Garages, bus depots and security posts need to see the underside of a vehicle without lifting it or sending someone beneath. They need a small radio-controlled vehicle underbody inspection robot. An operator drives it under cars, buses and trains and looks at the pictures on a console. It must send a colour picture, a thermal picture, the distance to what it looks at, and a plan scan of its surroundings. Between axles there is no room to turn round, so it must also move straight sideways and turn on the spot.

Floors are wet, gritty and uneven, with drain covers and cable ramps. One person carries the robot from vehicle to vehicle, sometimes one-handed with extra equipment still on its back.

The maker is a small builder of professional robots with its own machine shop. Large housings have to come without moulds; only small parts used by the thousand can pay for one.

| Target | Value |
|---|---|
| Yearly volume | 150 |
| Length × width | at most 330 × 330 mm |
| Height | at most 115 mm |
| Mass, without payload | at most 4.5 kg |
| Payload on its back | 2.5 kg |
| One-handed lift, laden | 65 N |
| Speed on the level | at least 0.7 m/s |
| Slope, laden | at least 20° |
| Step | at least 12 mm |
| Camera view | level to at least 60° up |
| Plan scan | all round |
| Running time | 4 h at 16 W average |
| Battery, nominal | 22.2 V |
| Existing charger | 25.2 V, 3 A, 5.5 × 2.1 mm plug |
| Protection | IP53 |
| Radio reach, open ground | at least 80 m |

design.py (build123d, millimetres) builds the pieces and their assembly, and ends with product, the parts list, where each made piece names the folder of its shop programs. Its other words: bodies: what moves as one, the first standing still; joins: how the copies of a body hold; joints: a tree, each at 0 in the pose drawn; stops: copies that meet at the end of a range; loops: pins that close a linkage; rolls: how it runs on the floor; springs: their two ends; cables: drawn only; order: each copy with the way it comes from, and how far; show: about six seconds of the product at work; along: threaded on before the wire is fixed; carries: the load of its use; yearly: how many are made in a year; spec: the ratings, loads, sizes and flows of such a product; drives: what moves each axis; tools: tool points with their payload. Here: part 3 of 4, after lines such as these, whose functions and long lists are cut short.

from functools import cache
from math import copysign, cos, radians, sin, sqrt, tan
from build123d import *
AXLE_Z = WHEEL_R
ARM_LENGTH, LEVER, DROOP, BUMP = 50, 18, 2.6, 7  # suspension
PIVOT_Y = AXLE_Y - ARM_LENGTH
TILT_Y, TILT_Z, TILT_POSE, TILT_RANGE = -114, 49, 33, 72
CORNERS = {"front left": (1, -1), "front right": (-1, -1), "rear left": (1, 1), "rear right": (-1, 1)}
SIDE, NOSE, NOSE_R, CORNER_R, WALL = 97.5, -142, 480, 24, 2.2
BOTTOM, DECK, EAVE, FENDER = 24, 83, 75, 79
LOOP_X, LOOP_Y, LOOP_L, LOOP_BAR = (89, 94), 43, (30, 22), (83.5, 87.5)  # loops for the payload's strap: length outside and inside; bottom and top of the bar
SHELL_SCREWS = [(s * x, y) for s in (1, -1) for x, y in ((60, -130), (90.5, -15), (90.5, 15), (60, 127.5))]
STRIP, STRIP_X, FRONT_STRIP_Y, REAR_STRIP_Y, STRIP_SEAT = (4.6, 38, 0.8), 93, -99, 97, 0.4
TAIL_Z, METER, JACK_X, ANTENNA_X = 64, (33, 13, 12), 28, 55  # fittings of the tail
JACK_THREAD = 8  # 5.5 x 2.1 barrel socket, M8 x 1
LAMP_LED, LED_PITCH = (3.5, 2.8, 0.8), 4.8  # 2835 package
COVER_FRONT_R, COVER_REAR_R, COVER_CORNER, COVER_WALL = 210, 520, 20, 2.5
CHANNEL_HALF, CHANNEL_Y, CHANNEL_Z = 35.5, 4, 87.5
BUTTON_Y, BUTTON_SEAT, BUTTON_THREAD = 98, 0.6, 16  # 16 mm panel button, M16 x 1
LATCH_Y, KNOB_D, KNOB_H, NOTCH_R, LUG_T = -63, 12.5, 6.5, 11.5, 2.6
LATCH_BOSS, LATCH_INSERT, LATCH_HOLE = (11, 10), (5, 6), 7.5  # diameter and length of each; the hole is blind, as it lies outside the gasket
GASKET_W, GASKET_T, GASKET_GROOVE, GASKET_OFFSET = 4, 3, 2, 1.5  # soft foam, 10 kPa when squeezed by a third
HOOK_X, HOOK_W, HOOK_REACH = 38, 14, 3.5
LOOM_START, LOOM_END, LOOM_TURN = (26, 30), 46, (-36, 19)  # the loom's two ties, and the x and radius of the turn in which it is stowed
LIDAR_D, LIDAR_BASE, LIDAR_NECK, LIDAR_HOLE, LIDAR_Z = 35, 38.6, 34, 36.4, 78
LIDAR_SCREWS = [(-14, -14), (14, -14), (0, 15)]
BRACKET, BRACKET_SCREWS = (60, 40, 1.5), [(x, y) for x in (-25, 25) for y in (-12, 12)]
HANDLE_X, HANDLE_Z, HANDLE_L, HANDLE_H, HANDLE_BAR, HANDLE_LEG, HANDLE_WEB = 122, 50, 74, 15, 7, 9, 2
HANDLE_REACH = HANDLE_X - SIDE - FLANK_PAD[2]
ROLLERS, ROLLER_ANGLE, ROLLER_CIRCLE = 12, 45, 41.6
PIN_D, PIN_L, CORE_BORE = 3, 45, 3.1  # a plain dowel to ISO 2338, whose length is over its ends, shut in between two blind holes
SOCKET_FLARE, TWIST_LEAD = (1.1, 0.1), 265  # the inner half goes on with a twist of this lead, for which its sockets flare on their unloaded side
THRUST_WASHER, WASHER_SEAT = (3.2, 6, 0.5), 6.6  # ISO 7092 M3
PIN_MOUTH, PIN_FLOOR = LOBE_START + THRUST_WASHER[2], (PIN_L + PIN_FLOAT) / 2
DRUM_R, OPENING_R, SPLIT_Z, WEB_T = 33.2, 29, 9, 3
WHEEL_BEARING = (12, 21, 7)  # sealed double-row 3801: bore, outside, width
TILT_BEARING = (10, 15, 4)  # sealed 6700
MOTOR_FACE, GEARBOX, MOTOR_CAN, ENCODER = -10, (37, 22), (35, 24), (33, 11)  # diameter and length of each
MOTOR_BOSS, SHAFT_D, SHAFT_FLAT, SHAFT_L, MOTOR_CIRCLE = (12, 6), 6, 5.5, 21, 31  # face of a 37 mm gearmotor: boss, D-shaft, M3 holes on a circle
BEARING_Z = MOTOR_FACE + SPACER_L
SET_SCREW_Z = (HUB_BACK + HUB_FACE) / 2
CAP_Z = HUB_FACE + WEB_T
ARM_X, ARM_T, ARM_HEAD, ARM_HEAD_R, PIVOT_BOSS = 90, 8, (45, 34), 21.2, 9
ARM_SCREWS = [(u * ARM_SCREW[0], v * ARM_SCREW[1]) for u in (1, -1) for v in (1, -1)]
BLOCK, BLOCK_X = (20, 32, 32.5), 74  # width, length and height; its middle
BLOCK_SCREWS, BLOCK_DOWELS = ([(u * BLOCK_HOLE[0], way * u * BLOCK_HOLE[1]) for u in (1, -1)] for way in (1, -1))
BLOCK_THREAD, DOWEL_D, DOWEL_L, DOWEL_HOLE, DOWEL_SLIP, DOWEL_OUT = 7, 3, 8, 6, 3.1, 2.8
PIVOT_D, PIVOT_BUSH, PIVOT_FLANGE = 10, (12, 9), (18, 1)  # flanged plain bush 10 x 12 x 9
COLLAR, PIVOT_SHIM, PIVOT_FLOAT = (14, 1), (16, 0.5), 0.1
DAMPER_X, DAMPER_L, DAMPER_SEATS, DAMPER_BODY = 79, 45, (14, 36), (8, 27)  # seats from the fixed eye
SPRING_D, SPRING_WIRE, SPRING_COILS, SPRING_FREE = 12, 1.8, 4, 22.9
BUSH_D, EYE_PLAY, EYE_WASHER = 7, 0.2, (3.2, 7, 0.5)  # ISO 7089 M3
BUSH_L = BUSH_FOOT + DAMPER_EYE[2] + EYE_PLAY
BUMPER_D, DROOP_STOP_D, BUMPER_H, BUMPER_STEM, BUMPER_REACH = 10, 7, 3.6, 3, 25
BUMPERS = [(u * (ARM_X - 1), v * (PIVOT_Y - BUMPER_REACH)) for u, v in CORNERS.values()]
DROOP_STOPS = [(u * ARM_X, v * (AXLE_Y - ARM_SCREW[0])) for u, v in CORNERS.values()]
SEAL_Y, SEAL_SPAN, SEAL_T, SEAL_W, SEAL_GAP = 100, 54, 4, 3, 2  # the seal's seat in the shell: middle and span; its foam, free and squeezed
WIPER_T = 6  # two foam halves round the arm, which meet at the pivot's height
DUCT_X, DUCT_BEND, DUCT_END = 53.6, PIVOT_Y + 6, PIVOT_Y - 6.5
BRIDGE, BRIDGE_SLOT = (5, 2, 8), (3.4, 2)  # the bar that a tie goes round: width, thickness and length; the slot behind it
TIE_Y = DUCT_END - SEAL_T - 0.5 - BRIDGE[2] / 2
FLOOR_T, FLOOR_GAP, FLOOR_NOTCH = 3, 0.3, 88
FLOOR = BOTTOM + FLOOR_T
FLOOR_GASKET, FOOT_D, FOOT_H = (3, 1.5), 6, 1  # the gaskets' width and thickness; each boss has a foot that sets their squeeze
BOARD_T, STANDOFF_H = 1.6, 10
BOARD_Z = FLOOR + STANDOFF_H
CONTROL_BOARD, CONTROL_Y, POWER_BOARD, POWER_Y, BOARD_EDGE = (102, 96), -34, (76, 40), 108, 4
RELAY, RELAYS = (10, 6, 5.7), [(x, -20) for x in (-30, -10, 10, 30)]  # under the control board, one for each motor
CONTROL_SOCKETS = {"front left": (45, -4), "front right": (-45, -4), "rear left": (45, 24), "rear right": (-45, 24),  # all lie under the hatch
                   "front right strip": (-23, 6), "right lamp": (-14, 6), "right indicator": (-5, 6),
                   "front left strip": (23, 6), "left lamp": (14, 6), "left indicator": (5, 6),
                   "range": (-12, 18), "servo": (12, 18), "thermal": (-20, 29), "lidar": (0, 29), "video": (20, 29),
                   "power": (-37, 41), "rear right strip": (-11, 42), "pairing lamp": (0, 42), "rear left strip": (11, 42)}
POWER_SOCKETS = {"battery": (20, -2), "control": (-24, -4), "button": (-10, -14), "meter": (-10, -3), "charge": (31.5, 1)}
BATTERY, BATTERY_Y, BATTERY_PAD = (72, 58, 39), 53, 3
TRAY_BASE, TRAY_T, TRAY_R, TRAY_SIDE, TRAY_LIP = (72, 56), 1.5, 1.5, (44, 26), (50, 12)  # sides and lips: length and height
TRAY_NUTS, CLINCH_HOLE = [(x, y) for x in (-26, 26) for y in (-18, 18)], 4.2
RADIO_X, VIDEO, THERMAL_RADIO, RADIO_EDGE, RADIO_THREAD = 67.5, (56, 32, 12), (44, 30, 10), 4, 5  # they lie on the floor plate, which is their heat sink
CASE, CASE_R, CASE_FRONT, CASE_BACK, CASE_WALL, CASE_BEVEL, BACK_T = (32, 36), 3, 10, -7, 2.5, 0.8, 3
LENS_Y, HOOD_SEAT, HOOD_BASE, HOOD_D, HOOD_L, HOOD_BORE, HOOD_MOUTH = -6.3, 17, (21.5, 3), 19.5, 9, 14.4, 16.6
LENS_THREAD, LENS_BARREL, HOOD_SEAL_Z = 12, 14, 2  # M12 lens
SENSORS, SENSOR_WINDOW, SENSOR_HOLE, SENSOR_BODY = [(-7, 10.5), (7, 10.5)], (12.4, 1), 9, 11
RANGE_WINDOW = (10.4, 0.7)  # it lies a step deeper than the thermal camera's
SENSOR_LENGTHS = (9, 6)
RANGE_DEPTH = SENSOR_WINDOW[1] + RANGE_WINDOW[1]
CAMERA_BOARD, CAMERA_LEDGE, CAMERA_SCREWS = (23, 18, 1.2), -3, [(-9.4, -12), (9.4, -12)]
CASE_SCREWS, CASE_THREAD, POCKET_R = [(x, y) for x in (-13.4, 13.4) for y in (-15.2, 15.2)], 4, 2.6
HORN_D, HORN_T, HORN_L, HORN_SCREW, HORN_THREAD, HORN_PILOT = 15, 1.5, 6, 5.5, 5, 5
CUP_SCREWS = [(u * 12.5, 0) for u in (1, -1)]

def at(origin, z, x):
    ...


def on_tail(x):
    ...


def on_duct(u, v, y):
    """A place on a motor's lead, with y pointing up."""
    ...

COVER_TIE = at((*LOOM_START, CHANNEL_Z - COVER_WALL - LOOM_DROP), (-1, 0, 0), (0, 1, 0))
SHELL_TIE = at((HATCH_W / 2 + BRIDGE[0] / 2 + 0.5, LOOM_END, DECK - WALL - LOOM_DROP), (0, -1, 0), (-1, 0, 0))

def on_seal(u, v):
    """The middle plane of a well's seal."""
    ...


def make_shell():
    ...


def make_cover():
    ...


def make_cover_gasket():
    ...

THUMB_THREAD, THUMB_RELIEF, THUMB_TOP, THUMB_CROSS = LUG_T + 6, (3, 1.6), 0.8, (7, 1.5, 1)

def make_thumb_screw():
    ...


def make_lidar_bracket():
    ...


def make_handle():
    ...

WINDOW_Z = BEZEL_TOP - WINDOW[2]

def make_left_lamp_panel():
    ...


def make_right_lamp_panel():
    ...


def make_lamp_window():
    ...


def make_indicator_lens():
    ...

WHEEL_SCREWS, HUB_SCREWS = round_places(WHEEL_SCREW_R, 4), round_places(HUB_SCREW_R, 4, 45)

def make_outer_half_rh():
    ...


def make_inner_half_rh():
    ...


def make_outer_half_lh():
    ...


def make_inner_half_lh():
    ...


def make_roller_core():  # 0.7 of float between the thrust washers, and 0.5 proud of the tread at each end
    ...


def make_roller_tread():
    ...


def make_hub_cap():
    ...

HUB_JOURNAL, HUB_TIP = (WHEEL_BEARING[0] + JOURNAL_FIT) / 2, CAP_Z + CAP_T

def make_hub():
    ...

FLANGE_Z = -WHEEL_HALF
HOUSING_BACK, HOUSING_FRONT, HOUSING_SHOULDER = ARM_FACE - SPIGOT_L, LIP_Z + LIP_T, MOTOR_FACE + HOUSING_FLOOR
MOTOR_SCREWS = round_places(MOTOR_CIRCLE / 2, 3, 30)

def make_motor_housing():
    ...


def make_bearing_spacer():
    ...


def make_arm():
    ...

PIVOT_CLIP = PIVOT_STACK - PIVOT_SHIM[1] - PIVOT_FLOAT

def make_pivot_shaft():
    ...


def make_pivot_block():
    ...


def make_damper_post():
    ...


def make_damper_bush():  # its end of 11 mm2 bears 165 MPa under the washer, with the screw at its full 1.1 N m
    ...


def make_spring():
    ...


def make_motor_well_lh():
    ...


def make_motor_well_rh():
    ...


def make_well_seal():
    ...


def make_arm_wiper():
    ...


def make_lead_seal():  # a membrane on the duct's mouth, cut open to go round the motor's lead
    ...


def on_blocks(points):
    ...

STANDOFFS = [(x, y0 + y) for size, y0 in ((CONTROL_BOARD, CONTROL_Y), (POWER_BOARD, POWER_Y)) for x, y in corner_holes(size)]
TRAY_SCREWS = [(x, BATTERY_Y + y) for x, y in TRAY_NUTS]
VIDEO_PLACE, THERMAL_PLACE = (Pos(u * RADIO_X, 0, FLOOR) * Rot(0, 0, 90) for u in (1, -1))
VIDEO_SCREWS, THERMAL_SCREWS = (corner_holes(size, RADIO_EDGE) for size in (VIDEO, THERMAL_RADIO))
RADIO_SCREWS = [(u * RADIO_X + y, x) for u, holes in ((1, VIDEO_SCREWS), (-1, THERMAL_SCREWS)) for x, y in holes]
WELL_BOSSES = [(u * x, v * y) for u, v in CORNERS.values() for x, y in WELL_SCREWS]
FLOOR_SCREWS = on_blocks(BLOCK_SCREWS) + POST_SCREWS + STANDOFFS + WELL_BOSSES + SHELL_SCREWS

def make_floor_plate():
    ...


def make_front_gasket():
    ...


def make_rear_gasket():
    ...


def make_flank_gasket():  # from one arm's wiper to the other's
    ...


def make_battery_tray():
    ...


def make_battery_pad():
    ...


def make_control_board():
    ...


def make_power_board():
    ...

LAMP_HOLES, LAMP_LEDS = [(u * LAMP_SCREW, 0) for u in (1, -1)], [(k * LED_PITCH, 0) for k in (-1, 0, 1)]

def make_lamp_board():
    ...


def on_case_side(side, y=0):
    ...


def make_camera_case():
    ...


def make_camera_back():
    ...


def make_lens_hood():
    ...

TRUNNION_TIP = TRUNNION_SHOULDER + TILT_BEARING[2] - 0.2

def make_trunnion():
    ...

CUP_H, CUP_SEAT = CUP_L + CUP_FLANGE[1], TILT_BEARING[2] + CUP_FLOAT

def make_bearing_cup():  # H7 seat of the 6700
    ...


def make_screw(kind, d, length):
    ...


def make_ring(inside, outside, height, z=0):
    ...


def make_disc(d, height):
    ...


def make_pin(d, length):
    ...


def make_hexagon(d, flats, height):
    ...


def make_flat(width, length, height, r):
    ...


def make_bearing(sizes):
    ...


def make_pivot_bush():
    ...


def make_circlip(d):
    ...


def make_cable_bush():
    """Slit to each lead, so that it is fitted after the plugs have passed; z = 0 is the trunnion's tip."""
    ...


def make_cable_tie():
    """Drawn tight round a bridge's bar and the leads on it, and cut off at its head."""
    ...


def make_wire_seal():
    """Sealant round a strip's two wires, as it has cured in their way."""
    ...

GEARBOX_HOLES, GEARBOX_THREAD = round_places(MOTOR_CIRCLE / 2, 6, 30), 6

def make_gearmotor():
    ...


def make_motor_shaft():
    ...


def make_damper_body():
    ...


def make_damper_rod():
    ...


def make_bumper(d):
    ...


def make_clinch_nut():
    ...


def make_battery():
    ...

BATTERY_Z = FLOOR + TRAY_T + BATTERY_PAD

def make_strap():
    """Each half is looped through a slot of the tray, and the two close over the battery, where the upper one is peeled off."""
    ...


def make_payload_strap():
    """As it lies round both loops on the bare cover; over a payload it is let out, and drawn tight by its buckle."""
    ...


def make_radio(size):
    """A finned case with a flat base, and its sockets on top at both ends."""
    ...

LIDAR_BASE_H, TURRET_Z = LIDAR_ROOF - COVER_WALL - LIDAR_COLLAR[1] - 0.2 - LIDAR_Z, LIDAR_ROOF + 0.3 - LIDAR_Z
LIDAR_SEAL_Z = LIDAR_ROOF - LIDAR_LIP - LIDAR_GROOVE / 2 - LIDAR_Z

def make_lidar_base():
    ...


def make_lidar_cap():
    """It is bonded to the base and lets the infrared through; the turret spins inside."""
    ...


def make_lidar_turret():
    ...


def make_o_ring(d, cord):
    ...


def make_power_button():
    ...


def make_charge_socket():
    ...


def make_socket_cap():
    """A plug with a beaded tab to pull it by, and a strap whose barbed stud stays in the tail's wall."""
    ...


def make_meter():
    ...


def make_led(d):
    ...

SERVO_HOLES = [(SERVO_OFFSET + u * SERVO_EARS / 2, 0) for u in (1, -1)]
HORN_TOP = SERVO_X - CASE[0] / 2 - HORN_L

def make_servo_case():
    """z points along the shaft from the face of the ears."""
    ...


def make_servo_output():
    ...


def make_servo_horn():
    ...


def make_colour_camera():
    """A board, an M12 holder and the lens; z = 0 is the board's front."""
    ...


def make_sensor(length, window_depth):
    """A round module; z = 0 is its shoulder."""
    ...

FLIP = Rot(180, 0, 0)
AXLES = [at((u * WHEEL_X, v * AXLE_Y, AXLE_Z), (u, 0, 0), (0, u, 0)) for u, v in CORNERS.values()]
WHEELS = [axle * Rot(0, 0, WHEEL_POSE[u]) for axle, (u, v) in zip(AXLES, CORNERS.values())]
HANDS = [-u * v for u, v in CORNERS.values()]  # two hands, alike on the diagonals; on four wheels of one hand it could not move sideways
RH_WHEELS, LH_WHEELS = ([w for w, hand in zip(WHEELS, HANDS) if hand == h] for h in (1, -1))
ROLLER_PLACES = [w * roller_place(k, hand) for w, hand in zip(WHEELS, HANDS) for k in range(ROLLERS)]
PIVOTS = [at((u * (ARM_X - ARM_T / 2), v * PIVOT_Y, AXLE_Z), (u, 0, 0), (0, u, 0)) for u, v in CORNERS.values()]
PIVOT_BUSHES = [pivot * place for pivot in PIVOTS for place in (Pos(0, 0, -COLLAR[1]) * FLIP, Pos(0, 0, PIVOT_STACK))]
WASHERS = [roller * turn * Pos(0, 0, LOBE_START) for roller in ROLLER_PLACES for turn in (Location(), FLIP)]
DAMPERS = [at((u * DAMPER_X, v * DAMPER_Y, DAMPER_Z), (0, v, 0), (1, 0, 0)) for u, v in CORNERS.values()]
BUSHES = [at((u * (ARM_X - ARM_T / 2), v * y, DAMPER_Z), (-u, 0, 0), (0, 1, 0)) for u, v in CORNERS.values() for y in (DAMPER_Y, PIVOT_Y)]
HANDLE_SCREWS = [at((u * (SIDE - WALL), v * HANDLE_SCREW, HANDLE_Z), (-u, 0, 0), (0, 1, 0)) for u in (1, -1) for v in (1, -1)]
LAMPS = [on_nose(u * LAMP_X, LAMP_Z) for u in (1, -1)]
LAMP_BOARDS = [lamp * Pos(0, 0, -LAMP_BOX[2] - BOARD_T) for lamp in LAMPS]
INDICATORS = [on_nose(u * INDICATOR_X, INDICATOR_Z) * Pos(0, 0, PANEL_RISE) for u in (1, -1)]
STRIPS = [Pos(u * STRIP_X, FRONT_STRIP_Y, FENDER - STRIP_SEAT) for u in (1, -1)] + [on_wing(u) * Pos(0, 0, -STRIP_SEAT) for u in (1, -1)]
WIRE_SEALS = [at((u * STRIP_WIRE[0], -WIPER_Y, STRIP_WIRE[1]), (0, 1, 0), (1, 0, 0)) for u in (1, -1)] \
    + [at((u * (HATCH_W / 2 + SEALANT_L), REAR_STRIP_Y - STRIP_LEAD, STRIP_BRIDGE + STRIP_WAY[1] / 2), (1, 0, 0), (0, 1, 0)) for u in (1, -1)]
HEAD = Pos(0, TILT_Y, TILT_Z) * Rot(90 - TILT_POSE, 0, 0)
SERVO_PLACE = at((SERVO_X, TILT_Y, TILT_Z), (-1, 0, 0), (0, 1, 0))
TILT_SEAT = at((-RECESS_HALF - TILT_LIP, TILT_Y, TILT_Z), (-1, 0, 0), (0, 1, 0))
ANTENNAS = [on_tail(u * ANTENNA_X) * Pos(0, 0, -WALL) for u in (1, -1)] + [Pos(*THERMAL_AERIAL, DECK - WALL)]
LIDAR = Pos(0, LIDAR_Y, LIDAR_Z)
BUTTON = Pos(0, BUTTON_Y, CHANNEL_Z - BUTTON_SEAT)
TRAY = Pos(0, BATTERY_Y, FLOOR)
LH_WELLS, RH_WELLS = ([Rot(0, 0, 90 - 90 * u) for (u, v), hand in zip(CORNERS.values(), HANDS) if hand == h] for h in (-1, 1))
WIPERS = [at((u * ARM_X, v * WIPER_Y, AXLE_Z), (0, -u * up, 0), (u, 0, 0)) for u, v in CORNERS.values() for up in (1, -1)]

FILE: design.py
DUCTS = [at((u * DUCT_X, v * DUCT_END, AXLE_Z), (0, v, 0), (1, 0, 0)) for u, v in CORNERS.values()]
TIES = [on_duct(u, v, TIE_Y) for u, v in CORNERS.values()] + [COVER_TIE, SHELL_TIE]


def each(places, piece, *offsets):
    """Copies of a piece at each place, and at each offset from it."""
    return [place * offset * piece for place in places for offset in offsets or [Location()]]


def spots(points, z, turn=Location()):
    return [Pos(x, y, z) * turn for x, y in points]


if __name__ == "__main__":
    wheel_inner, wheel_outer = make_bearing(WHEEL_BEARING)
    tilt_inner, tilt_outer = make_bearing(TILT_BEARING)
    insert, sunk = make_ring(3, 4, 5, -5), make_screw("ISO10642", 3, 8)
    assembly = Compound(children=[
        Pos(0, 0, BOTTOM) * make_floor_plate(),  # Floor plate-1
        Pos(0, 0, FLOOR) * make_front_gasket(),  # Front gasket-1
        Pos(0, 0, FLOOR) * make_rear_gasket(),  # Rear gasket-1
        *each([Pos(u * (SIDE - FLOOR_GAP - FLOOR_GASKET[0] / 2), 0, FLOOR) for u in (1, -1)], make_flank_gasket()),  # Flank gasket
        Location() * make_shell(),  # Shell-1
        Location() * make_cover(),  # Cover-1
        Pos(0, 0, DECK + GASKET_GROOVE - GASKET_T) * make_cover_gasket(),  # Cover gasket-1
        Pos(0, LATCH_Y, DECK + LUG_T) * make_thumb_screw(),  # Thumb screw-1
        Pos(0, LATCH_Y, DECK) * make_ring(4, *LATCH_INSERT, -LATCH_INSERT[1]),  # Latch insert-1
        *each(spots(SHELL_SCREWS, FLOOR, FLIP), insert),  # Shell insert
        *each(spots(FLOOR_SCREWS, BOTTOM, FLIP), sunk),  # Floor screw
        *each([at((u * (HANDLE_X - HANDLE_REACH), 0, HANDLE_Z - HANDLE_H / 2), (0, 0, 1), (0, -u, 0)) for u in (1, -1)], make_handle()),  # Handle
        *each(HANDLE_SCREWS, make_screw("ISO7380", 4, 12)),  # Handle screw
        Location() * make_left_lamp_panel(),  # Left lamp panel-1
        Location() * make_right_lamp_panel(),  # Right lamp panel-1
        *each(LAMP_BOARDS, make_lamp_board()),  # Lamp board
        *each(LAMP_BOARDS, make_flat(*LAMP_LED, 0.2), *spots(LAMP_LEDS, BOARD_T)),  # Lamp LED
        *each(LAMPS, make_lamp_window(), Pos(0, 0, WINDOW_Z)),  # Lamp window
        *each(LAMP_BOARDS, make_screw("TAPPING", 2.2, 6.5), *spots(LAMP_HOLES, 0, FLIP)),  # Lamp screw
        *each(INDICATORS, make_indicator_lens()),  # Indicator lens
        *each(INDICATORS, make_led(3), Pos(0, 0, -5)),  # Front indicator
        *each(STRIPS, make_flat(*STRIP, STRIP[0] / 2)),  # Marker strip
        *each(WIRE_SEALS, make_wire_seal()),  # Wire seal
        on_tail(0) * make_meter(),  # Charge meter-1
        on_tail(JACK_X) * make_charge_socket(),  # Charge socket-1
        on_tail(JACK_X) * Pos(0, 0, -WALL - 4) * make_hexagon(JACK_THREAD, 13, 4),  # Socket nut-1
        on_tail(JACK_X) * make_socket_cap(),  # Socket cap-1
        on_tail(-JACK_X) * Pos(0, 0, -WALL - 1) * make_led(5),  # Pairing lamp-1
        *each(ANTENNAS, make_flat(30, 10, 0.4, 1), Pos(0, 0, -0.4)),  # Antenna
        *each(RH_WHEELS, make_inner_half_rh()),  # Inner wheel half RH
        *each(RH_WHEELS, make_outer_half_rh()),  # Outer wheel half RH
        *each(LH_WHEELS, make_inner_half_lh()),  # Inner wheel half LH
        *each(LH_WHEELS, make_outer_half_lh()),  # Outer wheel half LH
        *each(ROLLER_PLACES, make_roller_core()),  # Roller core
        *each(ROLLER_PLACES, make_roller_tread()),  # Roller tread
        *each(ROLLER_PLACES, make_pin(PIN_D, PIN_L), Pos(0, 0, PIN_FLOOR - PIN_L)),  # Roller pin
        *each(WASHERS, make_ring(*THRUST_WASHER)),  # Thrust washer
        *each(WHEELS, make_screw("TAPPING", 2.9, 9.5), *spots(WHEEL_SCREWS, SPLIT_Z - WEB_T, FLIP)),  # Wheel screw
        *each(WHEELS, make_hub_cap(), Pos(0, 0, CAP_Z)),  # Hub cap
        *each(WHEELS, make_screw("ISO7380", 3, 10), *spots(HUB_SCREWS, HUB_TIP)),  # Hub screw
        *each(WHEELS, make_hub()),  # Hub
        *each(WHEELS, make_screw("ISO4026", 4, 10), Pos(SHAFT_FLAT - SHAFT_D / 2 + 10, 0, SET_SCREW_Z) * Rot(0, 90, 0)),  # Set screw
        *each(WHEELS, make_circlip(WHEEL_BEARING[0]), Pos(0, 0, BEARING_Z)),  # Hub circlip
        *each(WHEELS, make_motor_shaft(), Pos(0, 0, MOTOR_FACE)),  # Motor shaft
        *each(AXLES, make_gearmotor(), Pos(0, 0, MOTOR_FACE)),  # Gearmotor
        *each(AXLES, make_screw("ISO4762", 3, 8), *spots(MOTOR_SCREWS, HOUSING_SHOULDER)),  # Motor screw
        *each(AXLES, make_motor_housing()),  # Motor housing
        *each(AXLES, make_screw("ISO4762", 3, 14), *spots(ARM_SCREWS, FLANGE_Z)),  # Housing screw
        *each(AXLES, make_bearing_spacer(), Pos(0, 0, MOTOR_FACE)),  # Bearing spacer
        *each(AXLES, wheel_inner, Pos(0, 0, BEARING_Z)),  # Wheel bearing inner
        *each(AXLES, wheel_outer, Pos(0, 0, BEARING_Z)),  # Wheel bearing outer
        *each([at((u * ARM_X, v * PIVOT_Y, AXLE_Z), (v, 0, 0), (0, v, 0)) for u, v in CORNERS.values()], make_arm()),  # Arm
        *each(PIVOTS, make_pivot_shaft()),  # Pivot shaft
        *each(PIVOTS, make_circlip(PIVOT_D), Pos(0, 0, PIVOT_CLIP)),  # Pivot circlip
        *each(PIVOTS, make_ring(PIVOT_D, *PIVOT_SHIM), Pos(0, 0, PIVOT_CLIP)),  # Pivot shim
        *each(PIVOT_BUSHES, make_pivot_bush()),  # Pivot bush
        *each([at((u * BLOCK_X, v * PIVOT_Y, FLOOR), (0, 0, 1), (u, 0, 0)) for u, v in CORNERS.values()], make_pivot_block()),  # Pivot block
        *each(spots(on_blocks(BLOCK_DOWELS), FLOOR - DOWEL_OUT), make_pin(DOWEL_D, DOWEL_L)),  # Dowel
        *each([at((u * ARM_X, 0, FLOOR), (1, 0, 0), (0, 1, 0)) for u in (1, -1)], make_damper_post()),  # Damper post
        *each(DAMPERS, make_damper_body()),  # Damper body
        *each(DAMPERS, make_damper_rod()),  # Damper rod
        *each(DAMPERS, make_ring(DAMPER_BODY[0], SPRING_D + 0.5, 3, -3), Pos(0, 0, DAMPER_SEATS[0])),  # Preload ring
        *each(DAMPERS, make_spring(), Pos(0, 0, DAMPER_SEATS[0])),  # Spring
        *each(BUSHES, make_damper_bush()),  # Damper bush
        *each(BUSHES, make_ring(*EYE_WASHER), Pos(0, 0, BUSH_L)),  # Damper washer
        *each(BUSHES, make_screw("ISO4762", 3, 16), Pos(0, 0, BUSH_L + EYE_WASHER[2])),  # Damper screw
        *each(spots(BUMPERS, FLOOR), make_bumper(BUMPER_D)),  # Bumper
        *each(spots(DROOP_STOPS, FLOOR), make_bumper(DROOP_STOP_D)),  # Droop stop
        *each(LH_WELLS, make_motor_well_lh()),  # Motor well LH
        *each(RH_WELLS, make_motor_well_rh()),  # Motor well RH
        *each(spots(WELL_BOSSES, FLOOR, FLIP), insert),  # Well insert
        *each([on_seal(u, v) for u, v in CORNERS.values()], make_well_seal(), Pos(0, 0, -SEAL_T / 2)),  # Well seal
        *each(WIPERS, make_arm_wiper(), Pos(0, 0, -WIPER_T / 2)),  # Arm wiper

        *each(DUCTS, make_lead_seal(), Pos(0, 0, -SEAL_T)),  # Lead seal
        *each(TIES, make_cable_tie()),  # Cable tie
        VIDEO_PLACE * make_radio(VIDEO),  # Video module-1
        THERMAL_PLACE * make_radio(THERMAL_RADIO),  # Thermal radio-1
        *each(spots(RADIO_SCREWS, BOTTOM, FLIP), make_screw("ISO10642", 3, 6)),  # Video screw
        *each(spots(STANDOFFS, FLOOR), make_hexagon(3, 5.5, STANDOFF_H)),  # Standoff
        Pos(0, CONTROL_Y, BOARD_Z) * make_control_board(),  # Control board-1
        *each([Pos(0, CONTROL_Y, BOARD_Z)], make_flat(*RELAY, 0.3), *spots(RELAYS, -RELAY[2])),  # Motor relay
        Pos(0, POWER_Y, BOARD_Z) * make_power_board(),  # Power board-1
        *each(spots(STANDOFFS, BOARD_Z + BOARD_T), make_screw("ISO7045", 3, 6)),  # Board screw
        TRAY * make_battery_tray(),  # Battery tray-1
        *each([TRAY], make_clinch_nut(), *spots(TRAY_NUTS, TRAY_T)),  # Clinch nut
        *each(spots(TRAY_SCREWS, BOTTOM, FLIP), make_screw("ISO10642", 3, 6)),  # Tray screw
        TRAY * Pos(0, 0, TRAY_T) * make_battery_pad(),  # Battery pad-1
        Pos(0, BATTERY_Y, BATTERY_Z) * make_battery(),  # Battery-1
        TRAY * make_strap(),  # Battery strap-1
        Pos(0, LOOP_Y, 0) * make_payload_strap(),  # Payload strap-1
        LIDAR * make_lidar_base(),  # Lidar base-1
        LIDAR * Pos(0, 0, TURRET_Z - 0.3) * make_lidar_cap(),  # Lidar cap-1
        LIDAR * Pos(0, 0, TURRET_Z) * make_lidar_turret(),  # Lidar turret-1
        LIDAR * Pos(0, 0, LIDAR_SEAL_Z) * make_o_ring(LIDAR_NECK, 1.5),  # Lidar seal-1
        LIDAR * Pos(0, 0, -BRACKET[2]) * make_lidar_bracket(),  # Lidar bracket-1
        *each([LIDAR], make_screw("ISO7045", 2.5, 6), *spots(LIDAR_SCREWS, -BRACKET[2], FLIP)),  # Lidar screw
        *each([LIDAR], insert, *spots(BRACKET_SCREWS, 0, FLIP)),  # Cover insert
        *each([LIDAR], make_screw("ISO7380", 3, 6), *spots(BRACKET_SCREWS, -BRACKET[2], FLIP)),  # Bracket screw
        BUTTON * make_power_button(),  # Power button-1
        Pos(0, BUTTON_Y, CHANNEL_Z - COVER_WALL - 3) * make_hexagon(BUTTON_THREAD, 19, 3),  # Button nut-1
        HEAD * make_camera_case(),  # Camera case-1
        HEAD * Pos(0, 0, CASE_BACK) * make_camera_back(),  # Camera back-1
        *each([HEAD], make_screw("ISO7045", 2, 6), *spots(CASE_SCREWS, CASE_BACK - BACK_T, FLIP)),  # Case screw
        HEAD * Pos(0, LENS_Y, CASE_FRONT) * make_lens_hood(),  # Lens hood-1
        HEAD * Pos(0, LENS_Y, CASE_FRONT + HOOD_SEAL_Z) * make_o_ring(LENS_THREAD, 1.5),  # Lens seal-1
        HEAD * Pos(0, LENS_Y, CAMERA_LEDGE) * make_colour_camera(),  # Colour camera-1
        *each([HEAD], make_screw("ISO7045", 2, 4), *spots(CAMERA_SCREWS, CAMERA_LEDGE - CAMERA_BOARD[2], FLIP)),  # Camera screw
        HEAD * Pos(*SENSORS[0], CASE_FRONT - CASE_WALL) * make_sensor(SENSOR_LENGTHS[0], SENSOR_WINDOW[1]),  # Thermal camera-1
        HEAD * Pos(*SENSORS[1], CASE_FRONT - CASE_WALL) * make_sensor(SENSOR_LENGTHS[1], RANGE_DEPTH),  # Range sensor-1
        HEAD * Pos(*SENSORS[0], CASE_FRONT - SENSOR_WINDOW[1]) * make_disc(*SENSOR_WINDOW),  # Thermal window-1
        HEAD * Pos(*SENSORS[1], CASE_FRONT - RANGE_DEPTH) * make_disc(*RANGE_WINDOW),  # Range window-1
        HEAD * on_case_side(-1) * make_trunnion(),  # Trunnion-1
        HEAD * on_case_side(-1) * Pos(0, 0, TRUNNION_TIP) * make_cable_bush(),  # Cable bush-1
        HEAD * on_case_side(1) * make_servo_horn(),  # Servo horn-1
        *each([HEAD * on_case_side(1)], make_screw("ISO4762", 2, 5), *[Pos(u * HORN_SCREW, 0, HORN_T) for u in (1, -1)]),  # Horn screw
        HEAD * on_case_side(1) * Pos(0, 0, HORN_TOP + HORN_L) * FLIP * make_servo_output(),  # Servo output-1
        SERVO_PLACE * make_servo_case(),  # Servo case-1
        *each([SERVO_PLACE], make_screw("TAPPING", 2.2, 6.5), *spots(SERVO_HOLES, -2, FLIP)),  # Servo screw
        TILT_SEAT * tilt_inner,  # Tilt bearing inner-1
        TILT_SEAT * tilt_outer,  # Tilt bearing outer-1
        TILT_SEAT * make_bearing_cup(),  # Bearing cup-1
        *each([TILT_SEAT], make_screw("TAPPING", 2.2, 6.5), *spots(CUP_SCREWS, CUP_H)),  # Cup screw
    ])


# ---- The product
def made(folder, material, finish):
    return {"folder": folder, "material": material, "finish": finish}


def unit(name, finish, material, grams, *threads):
    return {"bought": name, "finish": finish, "material": material, "grams": grams, **({"threads": list(threads)} if threads else {})}


def thread(d, pitch, z0, z1, x=0, y=0, male=False):
    return {"male": male, "d": d, "pitch": pitch, "from": [x, y, z0], "to": [x, y, z1]}


def copies(name, count, group=0):
    """The names of one group of copies, such as the third wheel's four screws."""
    return [f"{name}-{group * count + k + 1}" for k in range(count)]


def point(place, x=0, y=0, z=0):
    return list((place * Pos(x, y, z)).position)


def way(place, x=0, y=0, z=1):
    return list((place * Pos(x, y, z)).position - place.position)


def put(names, direction=None, travel=30, **words):
    return {"put": [names] if isinstance(names, str) else names, **({"from": direction, "travel": travel} if direction else {}), **words}


AL, STAINLESS, BLACK, WHEEL_GREY = "aluminium 6061-T6", "stainless steel 303", "#1c1c1e paint", "#7c7d7b plastic"
BLACK_ANODISED = "black anodised"
MOTOR = "DC gear motor 37 mm 24 V 14 W 30:1 200 rpm, centred D-shaft, capped Hall encoder, splash-proof"
DAMPER = "oil damper 45 mm, 8 mm stroke, 5 mm eyes, with end stops"
SERVO_UNIT = "waterproof metal gear micro servo 6 V 0.3 N m"
LIDAR_UNIT = "sealed lidar IP65 with fixed infrared cap and brushless scan motor, 360 degrees, 5 V 1 W"
WHEEL_UNIT, TILT_UNIT = "double-row ball bearing 3801-2RS 12x21x7", "ball bearing 6700-2RS 10x15x4"
pieces = {
    "Floor plate": made("floor_plate", AL, BLACK_ANODISED),
    "Front gasket": made("front_gasket", "foam", "black foam"),
    "Rear gasket": made("rear_gasket", "foam", "black foam"),
    "Flank gasket": made("flank_gasket", "foam", "black foam"),
    "Shell": made("shell", "PA12", "#47484a paint"),
    "Cover": made("cover", "PA12", "#505153 paint"),
    "Cover gasket": made("cover_gasket", "foam", "black foam"),
    "Thumb screw": made("thumb_screw", STAINLESS, "stainless steel"),
    "Handle": made("handle", AL, BLACK_ANODISED),
    "Left lamp panel": made("left_lamp_panel", "PA12", BLACK),
    "Right lamp panel": made("right_lamp_panel", "PA12", BLACK),
    "Lamp window": made("lamp_window", "acrylic", "clear"),
    "Indicator lens": made("indicator_lens", "acrylic", "#8e8f91 translucent plastic"),  # clear, and frosted by tumbling: grey while it is off
    "Lamp board": made("lamp_board", "FR4", "black plastic"),
    "Inner wheel half RH": made("inner_half_rh", "PA12", WHEEL_GREY),
    "Outer wheel half RH": made("outer_half_rh", "PA12", WHEEL_GREY),
    "Inner wheel half LH": made("inner_half_lh", "PA12", WHEEL_GREY),
    "Outer wheel half LH": made("outer_half_lh", "PA12", WHEEL_GREY),
    "Roller core": made("roller_core", "acetal (POM)", "black plastic"),
    "Roller tread": made("roller_tread", "TPU", "#606162 plastic"),
    "Hub cap": made("hub_cap", AL, BLACK_ANODISED),
    "Hub": made("hub", "aluminium 7075-T6", BLACK_ANODISED),
    "Motor housing": made("motor_housing", AL, BLACK_ANODISED),
    "Bearing spacer": made("bearing_spacer", AL, "aluminium"),
    "Arm": made("arm", AL, BLACK_ANODISED),
    "Pivot shaft": made("pivot_shaft", STAINLESS, "stainless steel"),
    "Pivot block": made("pivot_block", AL, BLACK_ANODISED),
    "Damper post": made("damper_post", AL, BLACK_ANODISED),
    "Damper bush": made("damper_bush", STAINLESS, "stainless steel"),
    "Spring": made("spring", "stainless steel 304", "stainless steel"),
    "Motor well LH": made("motor_well_lh", "PA12", "black plastic"),
    "Motor well RH": made("motor_well_rh", "PA12", "black plastic"),
    "Well seal": made("well_seal", "foam", "black foam"),
    "Arm wiper": made("arm_wiper", "foam", "black foam"),
    "Lead seal": made("lead_seal", "foam", "black foam"),
    "Control board": made("control_board", "FR4", "green plastic"),
    "Power board": made("power_board", "FR4", "green plastic"),
    "Battery tray": made("battery_tray", "aluminium 5052-H32", "aluminium"),
    "Battery pad": made("battery_pad", "foam", "black foam"),
    "Lidar bracket": made("lidar_bracket", "aluminium 5052-H32", "aluminium"),
    "Camera case": made("camera_case", AL, BLACK_ANODISED),
    "Camera back": made("camera_back", AL, BLACK_ANODISED),
    "Lens hood": made("lens_hood", AL, BLACK_ANODISED),
    "Trunnion": made("trunnion", "aluminium 7075-T6", BLACK_ANODISED),
    "Bearing cup": made("bearing_cup", AL, BLACK_ANODISED),
    "Gearmotor": unit(MOTOR, "zinc steel", "steel", 195, *[thread(3, 0.5, 0, -GEARBOX_THREAD, x, y) for x, y in GEARBOX_HOLES]),
    "Motor shaft": unit(MOTOR, "steel", "steel", 6),
    "Damper body": unit(DAMPER, BLACK_ANODISED, "aluminium", 5, thread(8, 0.75, 6, 18, male=True)),
    "Damper rod": unit(DAMPER, "steel", "steel", 3),
    "Preload ring": unit("damper preload ring M8x0.75, self-locking by its O-ring", "aluminium", "aluminium", 0.6, thread(8, 0.75, -3, 0)),
    "Wheel bearing inner": unit(WHEEL_UNIT, "steel", "steel", 3),
    "Wheel bearing outer": unit(WHEEL_UNIT, "steel", "steel", 5),
    "Tilt bearing inner": unit(TILT_UNIT, "steel", "steel", 0.8),
    "Tilt bearing outer": unit(TILT_UNIT, "steel", "steel", 1.1),
    "Pivot bush": unit("flanged self-lubricating polymer plain bush 10x12x9, 80 MPa", "dark grey plastic", "plastic", 0.7),
    "Pivot shim": unit("stainless shim washer DIN 988 10x16x0.5", "stainless steel", "stainless steel", 0.5),
    "Roller pin": unit("stainless A2 dowel pin ISO 2338 3m6x45", "stainless steel", "stainless steel", 2.5),
    "Thrust washer": unit("stainless A2 washer ISO 7092 3.2x6x0.5", "stainless steel", "stainless steel", 0.08),
    "Hub circlip": {**unit("circlip DIN 471 12x1", "blackened steel", "spring steel", 0.5), "flexible": True},
    "Pivot circlip": {**unit("circlip DIN 471 10x1", "blackened steel", "spring steel", 0.35), "flexible": True},
    "Bumper": unit("push-in polyurethane rubber bumper 10x3.6, 90 Shore A", "black rubber", "rubber", 0.4),
    "Droop stop": unit("push-in polyurethane rubber bumper 7x3.6, 90 Shore A", "black rubber", "rubber", 0.2),
    "Standoff": unit("hexagon standoff M3x10, tapped through", "brass", "brass", 1.6, thread(3, 0.5, 0, STANDOFF_H)),
    "Battery": unit("lithium-ion battery pack 6S 22.2 V 3.5 Ah with protection board and thermistor", "blue plastic", "plastic", 340),
    "Battery strap": {**unit("two-part hook-and-loop strap 20 mm", "black fabric", "fabric", 4), "flexible": True},
    "Payload strap": {**unit("polyester webbing strap 20 mm x 1 m with cam buckle", "black fabric", "fabric", 35), "flexible": True},
    "Motor relay": unit("signal relay 5 V 140 mW, two changeover contacts 5 A, 10x6x5.7", "black plastic", "plastic", 0.8),
    "Cable tie": {**unit("nylon cable tie 2.5x100", "black plastic", "plastic", 0.1), "flexible": True},
    "Video module": unit("video and control radio module 12 V 4 W with camera port, in finned aluminium case", "aluminium", "aluminium", 45,
                         *[thread(3, 0.5, 0, RADIO_THREAD, x, y) for x, y in VIDEO_SCREWS]),
    "Thermal radio": unit("Wi-Fi video module 2.4 GHz 5 V 1 W with USB camera port, in finned aluminium case", "aluminium", "aluminium", 24,
                          *[thread(3, 0.5, 0, RADIO_THREAD, x, y) for x, y in THERMAL_SCREWS]),
    "Lamp LED": unit("white LED 2835 3 V 100 mA", "#e6dc6e plastic", "plastic", 0.03),
    "Antenna": unit("flexible adhesive antenna 2.4 GHz 30x10", "black plastic", "plastic", 1),
    "Lidar base": unit(LIDAR_UNIT, "black plastic", "plastic", 33, *[thread(2.5, 0.45, 0, 6, x, y) for x, y in LIDAR_SCREWS]),
    "Lidar cap": unit(LIDAR_UNIT, "#3a3b3d plastic", "plastic", 3),
    "Lidar turret": unit(LIDAR_UNIT, "black plastic", "plastic", 12),
    "Power button": unit("latching push button 16 mm IP65 36 V 2 A", "chrome", "stainless steel", 14, thread(BUTTON_THREAD, 1, 0, -11, male=True)),
    "Button nut": unit("panel nut M16x1, 19 across flats", "nickel", "brass", 2.5, thread(BUTTON_THREAD, 1, 0, 3)),
    "Charge meter": unit("sealed battery voltage meter 6S, snap-in 33x13, with gasket", "black plastic", "plastic", 7),
    "Socket cap": unit("rubber dust cap with tab and tether for a 5.5x2.1 socket", "black rubber", "rubber", 0.6),
    "Marker strip": unit("sealed white COB marker light strip 38x4.6 12 V 0.3 W", "white plastic", "plastic", 0.3),
    "Wire seal": unit("one-part polyurethane sealant", "black rubber", "polyurethane rubber", 0.05),
    "Servo case": unit(SERVO_UNIT, "black plastic", "plastic", 13),
    "Servo output": unit(SERVO_UNIT, "blackened steel", "steel", 1),
    "Servo horn": unit("round aluminium servo horn, 20 teeth", BLACK_ANODISED, "aluminium", 1),
    "Cable bush": unit("slit silicone cable bush 8 mm for three leads of 1.6", "black rubber", "silicone", 1.3),
    "Colour camera": unit("colour camera module 4 MP with M12 lens 5 V 1 W", "black plastic", "plastic", 9),
    "Thermal camera": unit("USB thermal camera module 5 V 0.3 W", "black plastic", "plastic", 2),
    "Range sensor": unit("time-of-flight range sensor module 3.3 V 0.1 W", "black plastic", "plastic", 1),
    "Range window": unit("infrared-pass filter glass 10.4x0.7", "#0c0c10 plastic", "glass", 0.15),
    "Thermal window": unit("germanium window 12.4x1", "#c4c5c7 plastic", "glass", 0.6),
    **{name: {"bought": size} for name, size in {
        "Latch insert": "INSERT M4x6", "Shell insert": "INSERT M3x5", "Cover insert": "INSERT M3x5", "Well insert": "INSERT M3x5", "Clinch nut": "CLINCH M3",
        "Floor screw": "ISO10642 M3x8", "Tray screw": "ISO10642 M3x6", "Handle screw": "ISO7380 M4x12",
        "Video screw": "ISO10642 M3x6", "Bracket screw": "ISO7380 M3x6", "Board screw": "ISO7045 M3x6", "Lidar screw": "ISO7045 M2.5x6",
        "Motor screw": "ISO4762 M3x8", "Housing screw": "ISO4762 M3x14", "Damper screw": "ISO4762 M3x16", "Set screw": "ISO4026 M4x10",
        "Case screw": "ISO7045 M2x6", "Camera screw": "ISO7045 M2x4", "Horn screw": "ISO4762 M2x5",
        "Wheel screw": "TAPPING 2.9x9.5", "Lamp screw": "TAPPING 2.2x6.5", "Servo screw": "TAPPING 2.2x6.5", "Cup screw": "TAPPING 2.2x6.5",
        "Damper washer": "ISO7089 M3", "Dowel": "ISO2338 3x8", "Charge socket": "JACK 5.5x2.1", "Socket nut": "ISO4035 M8x1",
        "Front indicator": "LED 3", "Lidar seal": "ORING 34x1.5", "Lens seal": "ORING 12x1.5"}.items()},
    "Hub screw": {"bought": "ISO7380 M3x10", "finish": "blackened steel"},
    "Pairing lamp": {"bought": "LED 5", "finish": "red plastic"},
}
pieces["Thumb screw"]["threads"] = [thread(4, 0.7, -THUMB_RELIEF[1], -THUMB_THREAD, male=True)]

ABOVE, BELOW, BEHIND, AHEAD = [0, 0, 1], [0, 0, -1], [0, 1, 0], [0, -1, 0]
bodies = {"chassis": ["Floor plate-1"], "lidar turret": ["Lidar turret-1"],
          "camera head": [f"{name}-1" for name in ("Camera case", "Camera back", "Lens hood", "Lens seal", "Colour camera", "Thermal camera", "Range sensor",
                                                   "Thermal window", "Range window", "Trunnion", "Cable bush", "Servo horn", "Servo output", "Tilt bearing inner")]
          + copies("Case screw", 4) + copies("Camera screw", 2) + copies("Horn screw", 2)}
joints = [{"name": "camera tilt", "type": "hinge", "on": "chassis", "moves": "camera head", "at": [0, TILT_Y, TILT_Z], "axis": [-1, 0, 0],
           "range": [-TILT_POSE, TILT_RANGE - TILT_POSE]},
          {"name": "lidar scan", "type": "hinge", "on": "chassis", "moves": "lidar turret", "at": point(LIDAR, z=TURRET_Z), "axis": ABOVE}]
drives = [{"joint": "camera tilt", "by": ["Servo case-1", "Servo output-1"], "rated": 0.1, "peak": 0.3, "speed": 60, "brake": False},
          {"joint": "lidar scan", "by": ["Lidar base-1", "Lidar turret-1"], "rated": 0.002, "peak": 0.005, "speed": 3600, "brake": False}]
joins, stops, loops, springs, tyres, corner_steps, damper_steps, wheel_steps = ([] for _ in range(8))

for i, (corner, (u, v)) in enumerate(CORNERS.items()):
    n, out, inward, hand = i + 1, [u, 0, 0], [-u, 0, 0], "RH" if HANDS[i] > 0 else "LH"
    arm, wheel, damper, rod = (f"{corner} {link}" for link in ("arm", "wheel", "damper", "damper rod"))
    inner_half, outer_half, well = (f"{name} {hand}-{HANDS[:n].count(HANDS[i])}" for name in ("Inner wheel half", "Outer wheel half", "Motor well"))
    pins, cores, treads = (copies(name, ROLLERS, i) for name in ("Roller pin", "Roller core", "Roller tread"))
    washers, rings = copies("Thrust washer", 2 * ROLLERS, i), [f"Wheel bearing inner-{n}", f"Wheel bearing outer-{n}"]
    bushes, damper_washers, damper_screws = (copies(f"Damper {name}", 2, i) for name in ("bush", "washer", "screw"))
    pivot_bushes, wipers = copies("Pivot bush", 2, i), copies("Arm wiper", 2, i)
    bumpers = [f"Bumper-{n}", f"Droop stop-{n}"]
    bodies[arm] = [f"{name}-{n}" for name in ("Arm", "Pivot shaft", "Pivot shim", "Pivot circlip", "Motor housing", "Gearmotor", "Bearing spacer")] \
        + [bushes[1], damper_washers[1], damper_screws[1], rings[1]] + copies("Motor screw", 3, i) + copies("Housing screw", 4, i)
    bodies[wheel] = [f"{name}-{n}" for name in ("Hub", "Hub cap", "Hub circlip", "Set screw", "Motor shaft")] + [inner_half, outer_half, rings[0]] \
        + pins + washers + copies("Wheel screw", 4, i) + copies("Hub screw", 4, i)
    bodies[damper], bodies[rod] = [f"Damper body-{n}", f"Preload ring-{n}"], [f"Damper rod-{n}", f"Spring-{n}"]
    joints += [{"name": arm, "type": "hinge", "on": "chassis", "moves": arm, "at": point(PIVOTS[i], z=PIVOT_CLIP / 2), "axis": [v, 0, 0],
                "range": [-DROOP, BUMP], "holds_by": "load", "lifted": True},
               {"name": wheel, "type": "hinge", "on": arm, "moves": wheel, "at": point(AXLES[i]), "axis": [1, 0, 0]},
               {"name": damper, "type": "hinge", "on": "chassis", "moves": damper, "at": point(DAMPERS[i]), "axis": [1, 0, 0]},
               {"name": rod, "type": "slide", "on": damper, "moves": rod, "at": point(DAMPERS[i], z=DAMPER_BODY[1]), "axis": [0, v, 0]}]
    loops.append({"between": [rod, arm], "at": point(DAMPERS[i], z=DAMPER_L), "axis": [1, 0, 0]})
    stops += [{"joint": arm, "at": angle, "between": [f"Arm-{n}", bumper]} for angle, bumper in zip((BUMP, -DROOP), bumpers)]
    springs.append({"copy": f"Spring-{n}", "from": [damper, point(DAMPERS[i], z=DAMPER_SEATS[0])], "to": [rod, point(DAMPERS[i], z=DAMPER_SEATS[1])]})
    # the peak is what the bridge's 1.8 A give through the gears; the controller ramps the speed at 1.5 m/s2, which turns an arm by 0.6 degrees
    drives.append({"joint": wheel, "by": [f"Gearmotor-{n}", f"Motor shaft-{n}"], "rated": 0.6, "peak": 1.4, "speed": 960, "brake": False})
    tyres.append([wheel, *treads])
    joins += [[f"Pivot shaft-{n}", f"Arm-{n}", "press"], [f"Hub circlip-{n}", f"Hub-{n}", "snap"], [f"Pivot circlip-{n}", f"Pivot shaft-{n}", "snap"]]
    joins += [[rings[0], f"Hub-{n}", "press"], [rings[1], f"Motor housing-{n}", "press"]] + [[bush, f"Pivot block-{n}", "press"] for bush in pivot_bushes]
    joins += [[bumper, "Floor plate-1", "snap"] for bumper in bumpers] + [[dowel, f"Pivot block-{n}", "press"] for dowel in copies("Dowel", 2, i)]
    joins += [[f"Well seal-{n}", well, "glue"], [f"Lead seal-{n}", well, "glue"], [f"Cable tie-{n}", well, "tie"]]
    joins += [[wiper, f"Pivot block-{n}", "glue"] for wiper in wipers]
    joins += [[insert, well, "press"] for insert in copies("Well insert", 2, i)]  # set with heat
    pinned, fitted = [], []
    for k, place in enumerate(ROLLER_PLACES[i * ROLLERS:n * ROLLERS]):
        roller = f"{corner} roller {k + 1}"
        bodies[roller] = [cores[k], treads[k]]
        joints.append({"name": roller, "type": "hinge", "on": wheel, "moves": roller, "at": point(place), "axis": way(place)})
        joins += [[treads[k], cores[k], "overmould"], [pins[k], outer_half, "press"]]
        along = way(place, z=-1)
        pinned += [put(washers[2 * k], along, 3), put(pins[k], along, PIN_L)]
        fitted += [{"group": roller, "steps": [put(cores[k]), put(treads[k], way(place), 40)]},
                   put(f"@{roller}", along, PIN_L), put(washers[2 * k + 1], along, 6)]
    closed = [put(inner_half, path=[[-u * 5, 0, 0], [-u * 40, 0, 0]], lead=HANDS[i] * TWIST_LEAD, at=point(AXLES[i])), put(copies("Wheel screw", 4, i), inward, 45)]
    wheel_steps += [{"group": wheel, "steps": [put(outer_half), *pinned, *fitted, *closed]},
                    put(f"@{wheel}", out, 50), put(f"Hub cap-{n}", out), put(copies("Hub screw", 4, i), out)]
    corner_steps += [
        {"group": f"{corner} corner", "steps": [
            put(f"Motor housing-{n}"), put(rings, inward, 45), put(f"Hub-{n}", out), put(f"Hub circlip-{n}", inward, 35),
            put(f"Bearing spacer-{n}", inward), put([f"Gearmotor-{n}", f"Motor shaft-{n}"], inward, 50),
            put(copies("Motor screw", 3, i), out, 40), put(f"Set screw-{n}", way(WHEELS[i], 1, 0, 0), 35),
            {"group": arm, "steps": [put(f"Arm-{n}"), put(f"Pivot shaft-{n}", inward, 15)]}, put(f"@{arm}", inward, 50), put(copies("Housing screw", 4, i), out, 60),
            {"group": f"{corner} block", "steps": [put(f"Pivot block-{n}"), put(copies("Dowel", 2, i), BELOW, 10),
                                                   put(pivot_bushes[0], out, 12), put(pivot_bushes[1], inward, 12)]},
            put(f"@{corner} block", inward, 35), put(f"Pivot shim-{n}", inward, 15), put(f"Pivot circlip-{n}", inward, 15),
            put(wipers[0], ABOVE), put(wipers[1], BELOW)]},
        put(f"@{corner} corner", ABOVE, 70), put(copies("Floor screw", 2, i), BELOW, 15),
        {"group": f"{corner} well", "steps": [put(well), put(copies("Well insert", 2, i), BELOW, 10), put(f"Well seal-{n}", out, 10)]},
        put(f"@{corner} well", ABOVE, 60), put(copies("Floor screw", 2, 10 + i), BELOW, 15), put(f"Lead seal-{n}", ABOVE), put(f"Cable tie-{n}", in_place="tied")]
    damper_steps += [
        {"group": damper, "steps": [put([f"Damper body-{n}", f"Damper rod-{n}"]), put(f"Spring-{n}", [0, -v, 0], 45),
                                    put(f"Preload ring-{n}", [0, -v, 0], 22), put(bushes, out, 15)]},
        put(f"@{damper}", ABOVE), put(damper_washers, inward, 5), put(damper_screws, inward, 20)]

floor_screws = copies("Floor screw", len(FLOOR_SCREWS))
post_screws, standoff_screws, shell_screws = floor_screws[8:12], floor_screws[12:20], floor_screws[28:]
FACE, BACK = way(HEAD), way(HEAD, z=-1)
head_steps = [put("Camera case-1"), put("Trunnion-1", [-1, 0, 0], 10), put("Servo horn-1", [1, 0, 0], 10), put(copies("Horn screw", 2), [1, 0, 0], 15),
              put("Lens hood-1", FACE, 10), put(["Thermal window-1", "Range window-1"], FACE, 15),
              put(["Thermal camera-1", "Range sensor-1"], BACK, 20),
              {"group": "colour camera", "steps": [put("Colour camera-1"), put("Lens seal-1", FACE, 12)]},
              put("@colour camera", BACK), put(copies("Camera screw", 2), BACK, 15),
              put("Camera back-1", BACK, 10), put(copies("Case screw", 4), BACK, 15), put(["Tilt bearing inner-1", "Tilt bearing outer-1"], [-1, 0, 0], 10)]
shell_steps = [put("Shell-1"), put(copies("Shell insert", 8), BELOW, 15), put("Latch insert-1", ABOVE, 10), put(copies("Marker strip", 2), ABOVE, 10),
               put(copies("Wire seal", 2), in_place="poured")]
for i, (u, panel) in enumerate(((1, "Left lamp panel-1"), (-1, "Right lamp panel-1"))):
    n, front, rear = i + 1, way(LAMPS[i]), way(LAMPS[i], z=-1)
    shell_steps += [put(f"Handle-{n}", [u, 0, 0], 10), put(copies("Handle screw", 2, i), [-u, 0, 0], 20), put(panel, front, 25),
                    {"group": f"indicator {n}", "steps": [put(f"Indicator lens-{n}"), put(f"Front indicator-{n}", way(INDICATORS[i], z=-1), 10)]},
                    put(f"@indicator {n}", way(INDICATORS[i]), 15), put(f"Lamp window-{n}", front, 10),
                    {"group": f"lamp {n}", "steps": [put(f"Lamp board-{n}"), put(copies("Lamp LED", 3, i), front, 5)]},
                    put(f"@lamp {n}", path=[way(LAMPS[i], z=-14), [0, 0, -45]]), put(copies("Lamp screw", 2, i), rear, 15)]
    joins += [[led, f"Lamp board-{n}", "solder"] for led in copies("Lamp LED", 3, i)]
    joins += [[f"Lamp window-{n}", panel, "glue"], [f"Indicator lens-{n}", panel, "glue"], [f"Front indicator-{n}", f"Indicator lens-{n}", "glue"],
              [panel, "Shell-1", "glue"], [f"Marker strip-{n}", "Shell-1", "glue"], [f"Marker strip-{n + 2}", "Cover-1", "glue"],
              [f"Wire seal-{n}", "Shell-1", "glue"], [f"Wire seal-{n + 2}", "Cover-1", "glue"]]
shell_steps += [put("Charge meter-1", BEHIND, 20), put("Charge socket-1", BEHIND, 20), put("Socket nut-1", AHEAD, 15), put("Socket cap-1", BEHIND, 10),
                put("Pairing lamp-1", AHEAD, 15), put(copies("Antenna", 2), path=[[0, -15, 0], [0, 0, -50]]), put("Antenna-3", BELOW, 60),
                {"group": "head", "steps": head_steps}, put("@head", path=[[4.9, 0, 0], [0, -35, 35]]),
                put("Bearing cup-1", path=[[-8, 0, 0], [0, 0, -45]]), put(copies("Cup screw", 2), [-1, 0, 0], 30), put("Cable bush-1", [-1, 0, 0], 24),
                put(["Servo case-1", "Servo output-1"], path=[[15, 0, 0], [0, 0, -40]]), put(copies("Servo screw", 2), [1, 0, 0], 30)]
cover_steps = [put("Cover-1"), put(copies("Cover insert", 4), BELOW, 10), put("Cover gasket-1", BELOW, 25), put(copies("Marker strip", 2, 1), ABOVE, 15),
               put(copies("Wire seal", 2, 1), in_place="poured"), put("Power button-1", ABOVE), put("Button nut-1", BELOW, 25),
               {"group": "lidar", "steps": [put("Lidar bracket-1"), put(["Lidar base-1", "Lidar cap-1", "Lidar turret-1"], ABOVE, 10),
                                            put(copies("Lidar screw", 3), BELOW, 10), put("Lidar seal-1", ABOVE, 20)]},
               put("@lidar", BELOW, 45), put(copies("Bracket screw", 4), BELOW, 10), put("Cable tie-5", in_place="tied")]
floor_gaskets = ["Front gasket-1", "Rear gasket-1", *copies("Flank gasket", 2)]
order = [put("Floor plate-1"), put(floor_gaskets, ABOVE, 10), put(copies("Bumper", 4) + copies("Droop stop", 4), ABOVE, 10),
         put(["Video module-1", "Thermal radio-1"], ABOVE), put(copies("Video screw", 8), BELOW, 15),
         put(copies("Standoff", 8), ABOVE, 15), put(standoff_screws, BELOW, 15),
         {"group": "control board", "steps": [put("Control board-1"), put(copies("Motor relay", 4), BELOW, 10)]},
         put("@control board", ABOVE), put("Power board-1", ABOVE), put(copies("Board screw", 8), ABOVE, 15),
         {"group": "tray", "steps": [put("Battery tray-1"), put(copies("Clinch nut", 4), ABOVE), put("Battery pad-1", ABOVE),
                                     put("Battery-1", ABOVE), put("Battery strap-1", in_place="threaded")]},
         put("@tray", ABOVE), put(copies("Tray screw", 4), BELOW, 15),
         put(copies("Damper post", 2), ABOVE), put(post_screws, BELOW, 15), *corner_steps, *damper_steps,
         {"group": "shell", "steps": shell_steps}, put("@shell", ABOVE, 70), put(shell_screws, BELOW, 15), *wheel_steps, put("Cable tie-6", in_place="tied"),
         {"group": "cover", "steps": cover_steps}, put("@cover", path=[[0, -HOOK_REACH - 0.5, 0], [0, 0, 45]]), put("Thumb screw-1", ABOVE, 20),
         put("Payload strap-1", in_place="threaded")]
# Screws into metal and the floor's dowels go in with threadlocker, which seals them, and the radios lie on thermal paste; neither is drawn
# The inserts are set with heat, the horn and the socket's cap are pushed on by hand, and the strap closes by hook and loop
joins += [[insert, "Shell-1", "press"] for insert in copies("Shell insert", 8) + ["Latch insert-1"]]
joins += [[insert, "Cover-1", "press"] for insert in copies("Cover insert", 4)]
# Screws hold these; the glue is a silicone sealant that peels off for a repair
joins += [[f"{name}-1", "Shell-1", "glue"] for name in ("Servo case", "Bearing cup", "Charge socket")] + [["Camera back-1", "Camera case-1", "glue"]]
joins += [[gasket, "Floor plate-1", "glue"] for gasket in floor_gaskets] + [[antenna, "Shell-1", "glue"] for antenna in copies("Antenna", 3)]
joins += [[nut, "Battery tray-1", "press"] for nut in copies("Clinch nut", 4)]
joins += [[relay, "Control board-1", "solder"] for relay in copies("Motor relay", 4)] + [["Payload strap-1", "Shell-1", "tie"]]
joins += [[f"{name}-1", "Camera case-1", "glue"] for name in ("Lens hood", "Thermal window", "Range window", "Thermal camera", "Range sensor")]
joins += [["Trunnion-1", "Camera case-1", "press"], ["Cable bush-1", "Trunnion-1", "press"], ["Servo horn-1", "Servo output-1", "press"],
          ["Tilt bearing inner-1", "Trunnion-1", "press"], ["Socket cap-1", "Charge socket-1", "press"], ["Socket cap-1", "Shell-1", "snap"],
          ["Cover gasket-1", "Cover-1", "glue"], ["Battery pad-1", "Battery tray-1", "glue"],
          ["Battery strap-1", "Battery tray-1", "tie"], ["Battery strap-1", "Battery-1", "tie"], ["Cable tie-5", "Cover-1", "tie"], ["Cable tie-6", "Shell-1", "tie"],
          ["Charge meter-1", "Shell-1", "snap"], ["Pairing lamp-1", "Shell-1", "glue"]]

# Supply rails
#   22.2 V (25.2 V charged), 10 A fuse: battery -> power board -> control board, by XT30 plugs;
#   the power button works the power board's MOSFET switch, which cuts every rail and so all drives
#   VBAT, 7.2 A peak: four DRV8871 bridges on the control board, each limited to 1.8 A -> the wheel motors, by six-core cables;
#   a relay across each motor shorts its windings when the power goes, and the bridges start only once the relays have opened
#   and from four converters on the control board:
#   12 V, 1 A: video module, which feeds the colour camera; headlamps and marker strips, which a MOSFET dims.   6 V, 1 A: tilt servo
#   5 V, 1 A: lidar, indicators, the relays' coils, and the thermal radio, which feeds the thermal camera
#   3.3 V, 0.2 A: controller, inertial sensor, encoders and range sensor
#   charge, 25.2 V and 3 A from the robot's own charger: socket -> 4 A fuse -> MOSFET, which is off above 26 V ->
#   100 V diode, which blocks a reversed charger -> 10 A fuse -> battery
# Signals
#   encoders A and B -> the controller's timer inputs, in the motor leads; servo pulse, lidar and radio UARTs -> their sockets
#   three thin leads with SH plugs run through the trunnion: colour camera -> video module, thermal camera -> thermal radio,
#   range sensor -> control board. The console receives both pictures and the scan, and records them
#   every lamp and strip has its own plug; the shell's leads are plugged through the hatch once the shell is screwed down,
#   and the cover's run as a loom, 230 long between its two ties, so that the cover lies on the bench at the robot's left
#   with its plugs in. There are no brakes and no fan
BOARD_TOP, PLUG_H = BOARD_Z + BOARD_T, {"power": 17, "battery": 17, "control": 17, "charge": 16.5, "servo": 10, "video": 10, "thermal": 10}  # mated; the others 8


def socket(board, name):
    sockets, y0 = (CONTROL_SOCKETS, CONTROL_Y) if board == "control" else (POWER_SOCKETS, POWER_Y)
    return (sockets[name][0], y0 + sockets[name][1], BOARD_TOP + PLUG_H.get(name, 8))


def lead(d, cores, first, route, last, body="chassis", moving=1, pitch=None):
    """Wires side by side, or one sheathed cable, that leave along "first" and arrive along "last", at a plug with this step from pin to pin.
    A point may be followed by its direction, and the first points may ride on a moving body."""
    route, given = [Vector(*p[:3]) for p in route], [first, *(p[3:] for p in route[1:-1]), last]
    ways = [(Vector(*w) if w else (route[k] - route[k - 1]).normalized() + (route[k + 1] - route[k]).normalized()).normalized() for k, w in enumerate(given)]
    side = Vector(0, 1, 0) if abs(ways[0].X) > 0.7 else Vector(1, 0, 0)
    across = [(side - ways[0] * side.dot(ways[0])).normalized()]
    for before, w in zip(ways, ways[1:]):
        across.append(across[-1] - (before + w) * (across[-1].dot(w) / (1 + before.dot(w))))
    pitch = Vector(*pitch) if pitch else across[-1]
    steps = [side * copysign(d, across[-1].dot(pitch)) for side in across[:-1]] + [pitch]
    return [{"d": d, "finish": finish, "through": [[body if k < moving else "chassis", list(p + step * (n - (len(cores) - 1) / 2)), list(w)]
                                                   for k, (p, w, step) in enumerate(zip(route, ways, steps))]} for n, finish in enumerate(cores)]


SHEATH, PAIR, RIGHT = ["black rubber"], ["red plastic", "black plastic"], [-1, 0, 0]
SH, GH, PH, XH, VH, XT30 = (1, 0), (1.25, 0), (2, 0), (2.5, 0), (0, 3.96), (5, 0)


def radio_port(place, size, end, x):
    """A socket on top of a radio, at its front (-1) or rear end, this far from the robot's middle."""
    side = 1 if place is VIDEO_PLACE else -1
    return (side * x, end * (size[0] / 2 - RADIO_EDGE), FLOOR + size[2] + 2)


def loom(across, down):
    """One lead's way through the cover's tie, round the turn in which the loom is stowed over the battery, and through the shell's tie."""
    (x, r), (_, y, z) = LOOM_TURN, COVER_TIE.position
    turn = [Pos(x, y + r, z) * Rot(0, 0, -angle) * at((0, -r, 0), RIGHT, BEHIND) for angle in (0, 90, 180)]
    back = at((SHELL_TIE.position.X - r, y + 2 * r, z - 2), [1, 0, 0], AHEAD)
    first, last = ([tie * Pos(0, 0, end * BRIDGE[2] / 2) for end in (-1, 1)] for tie in (COVER_TIE, SHELL_TIE))
    return [(*point(place, across, down), *way(place)) for place in (*first, *turn, back, *last)]
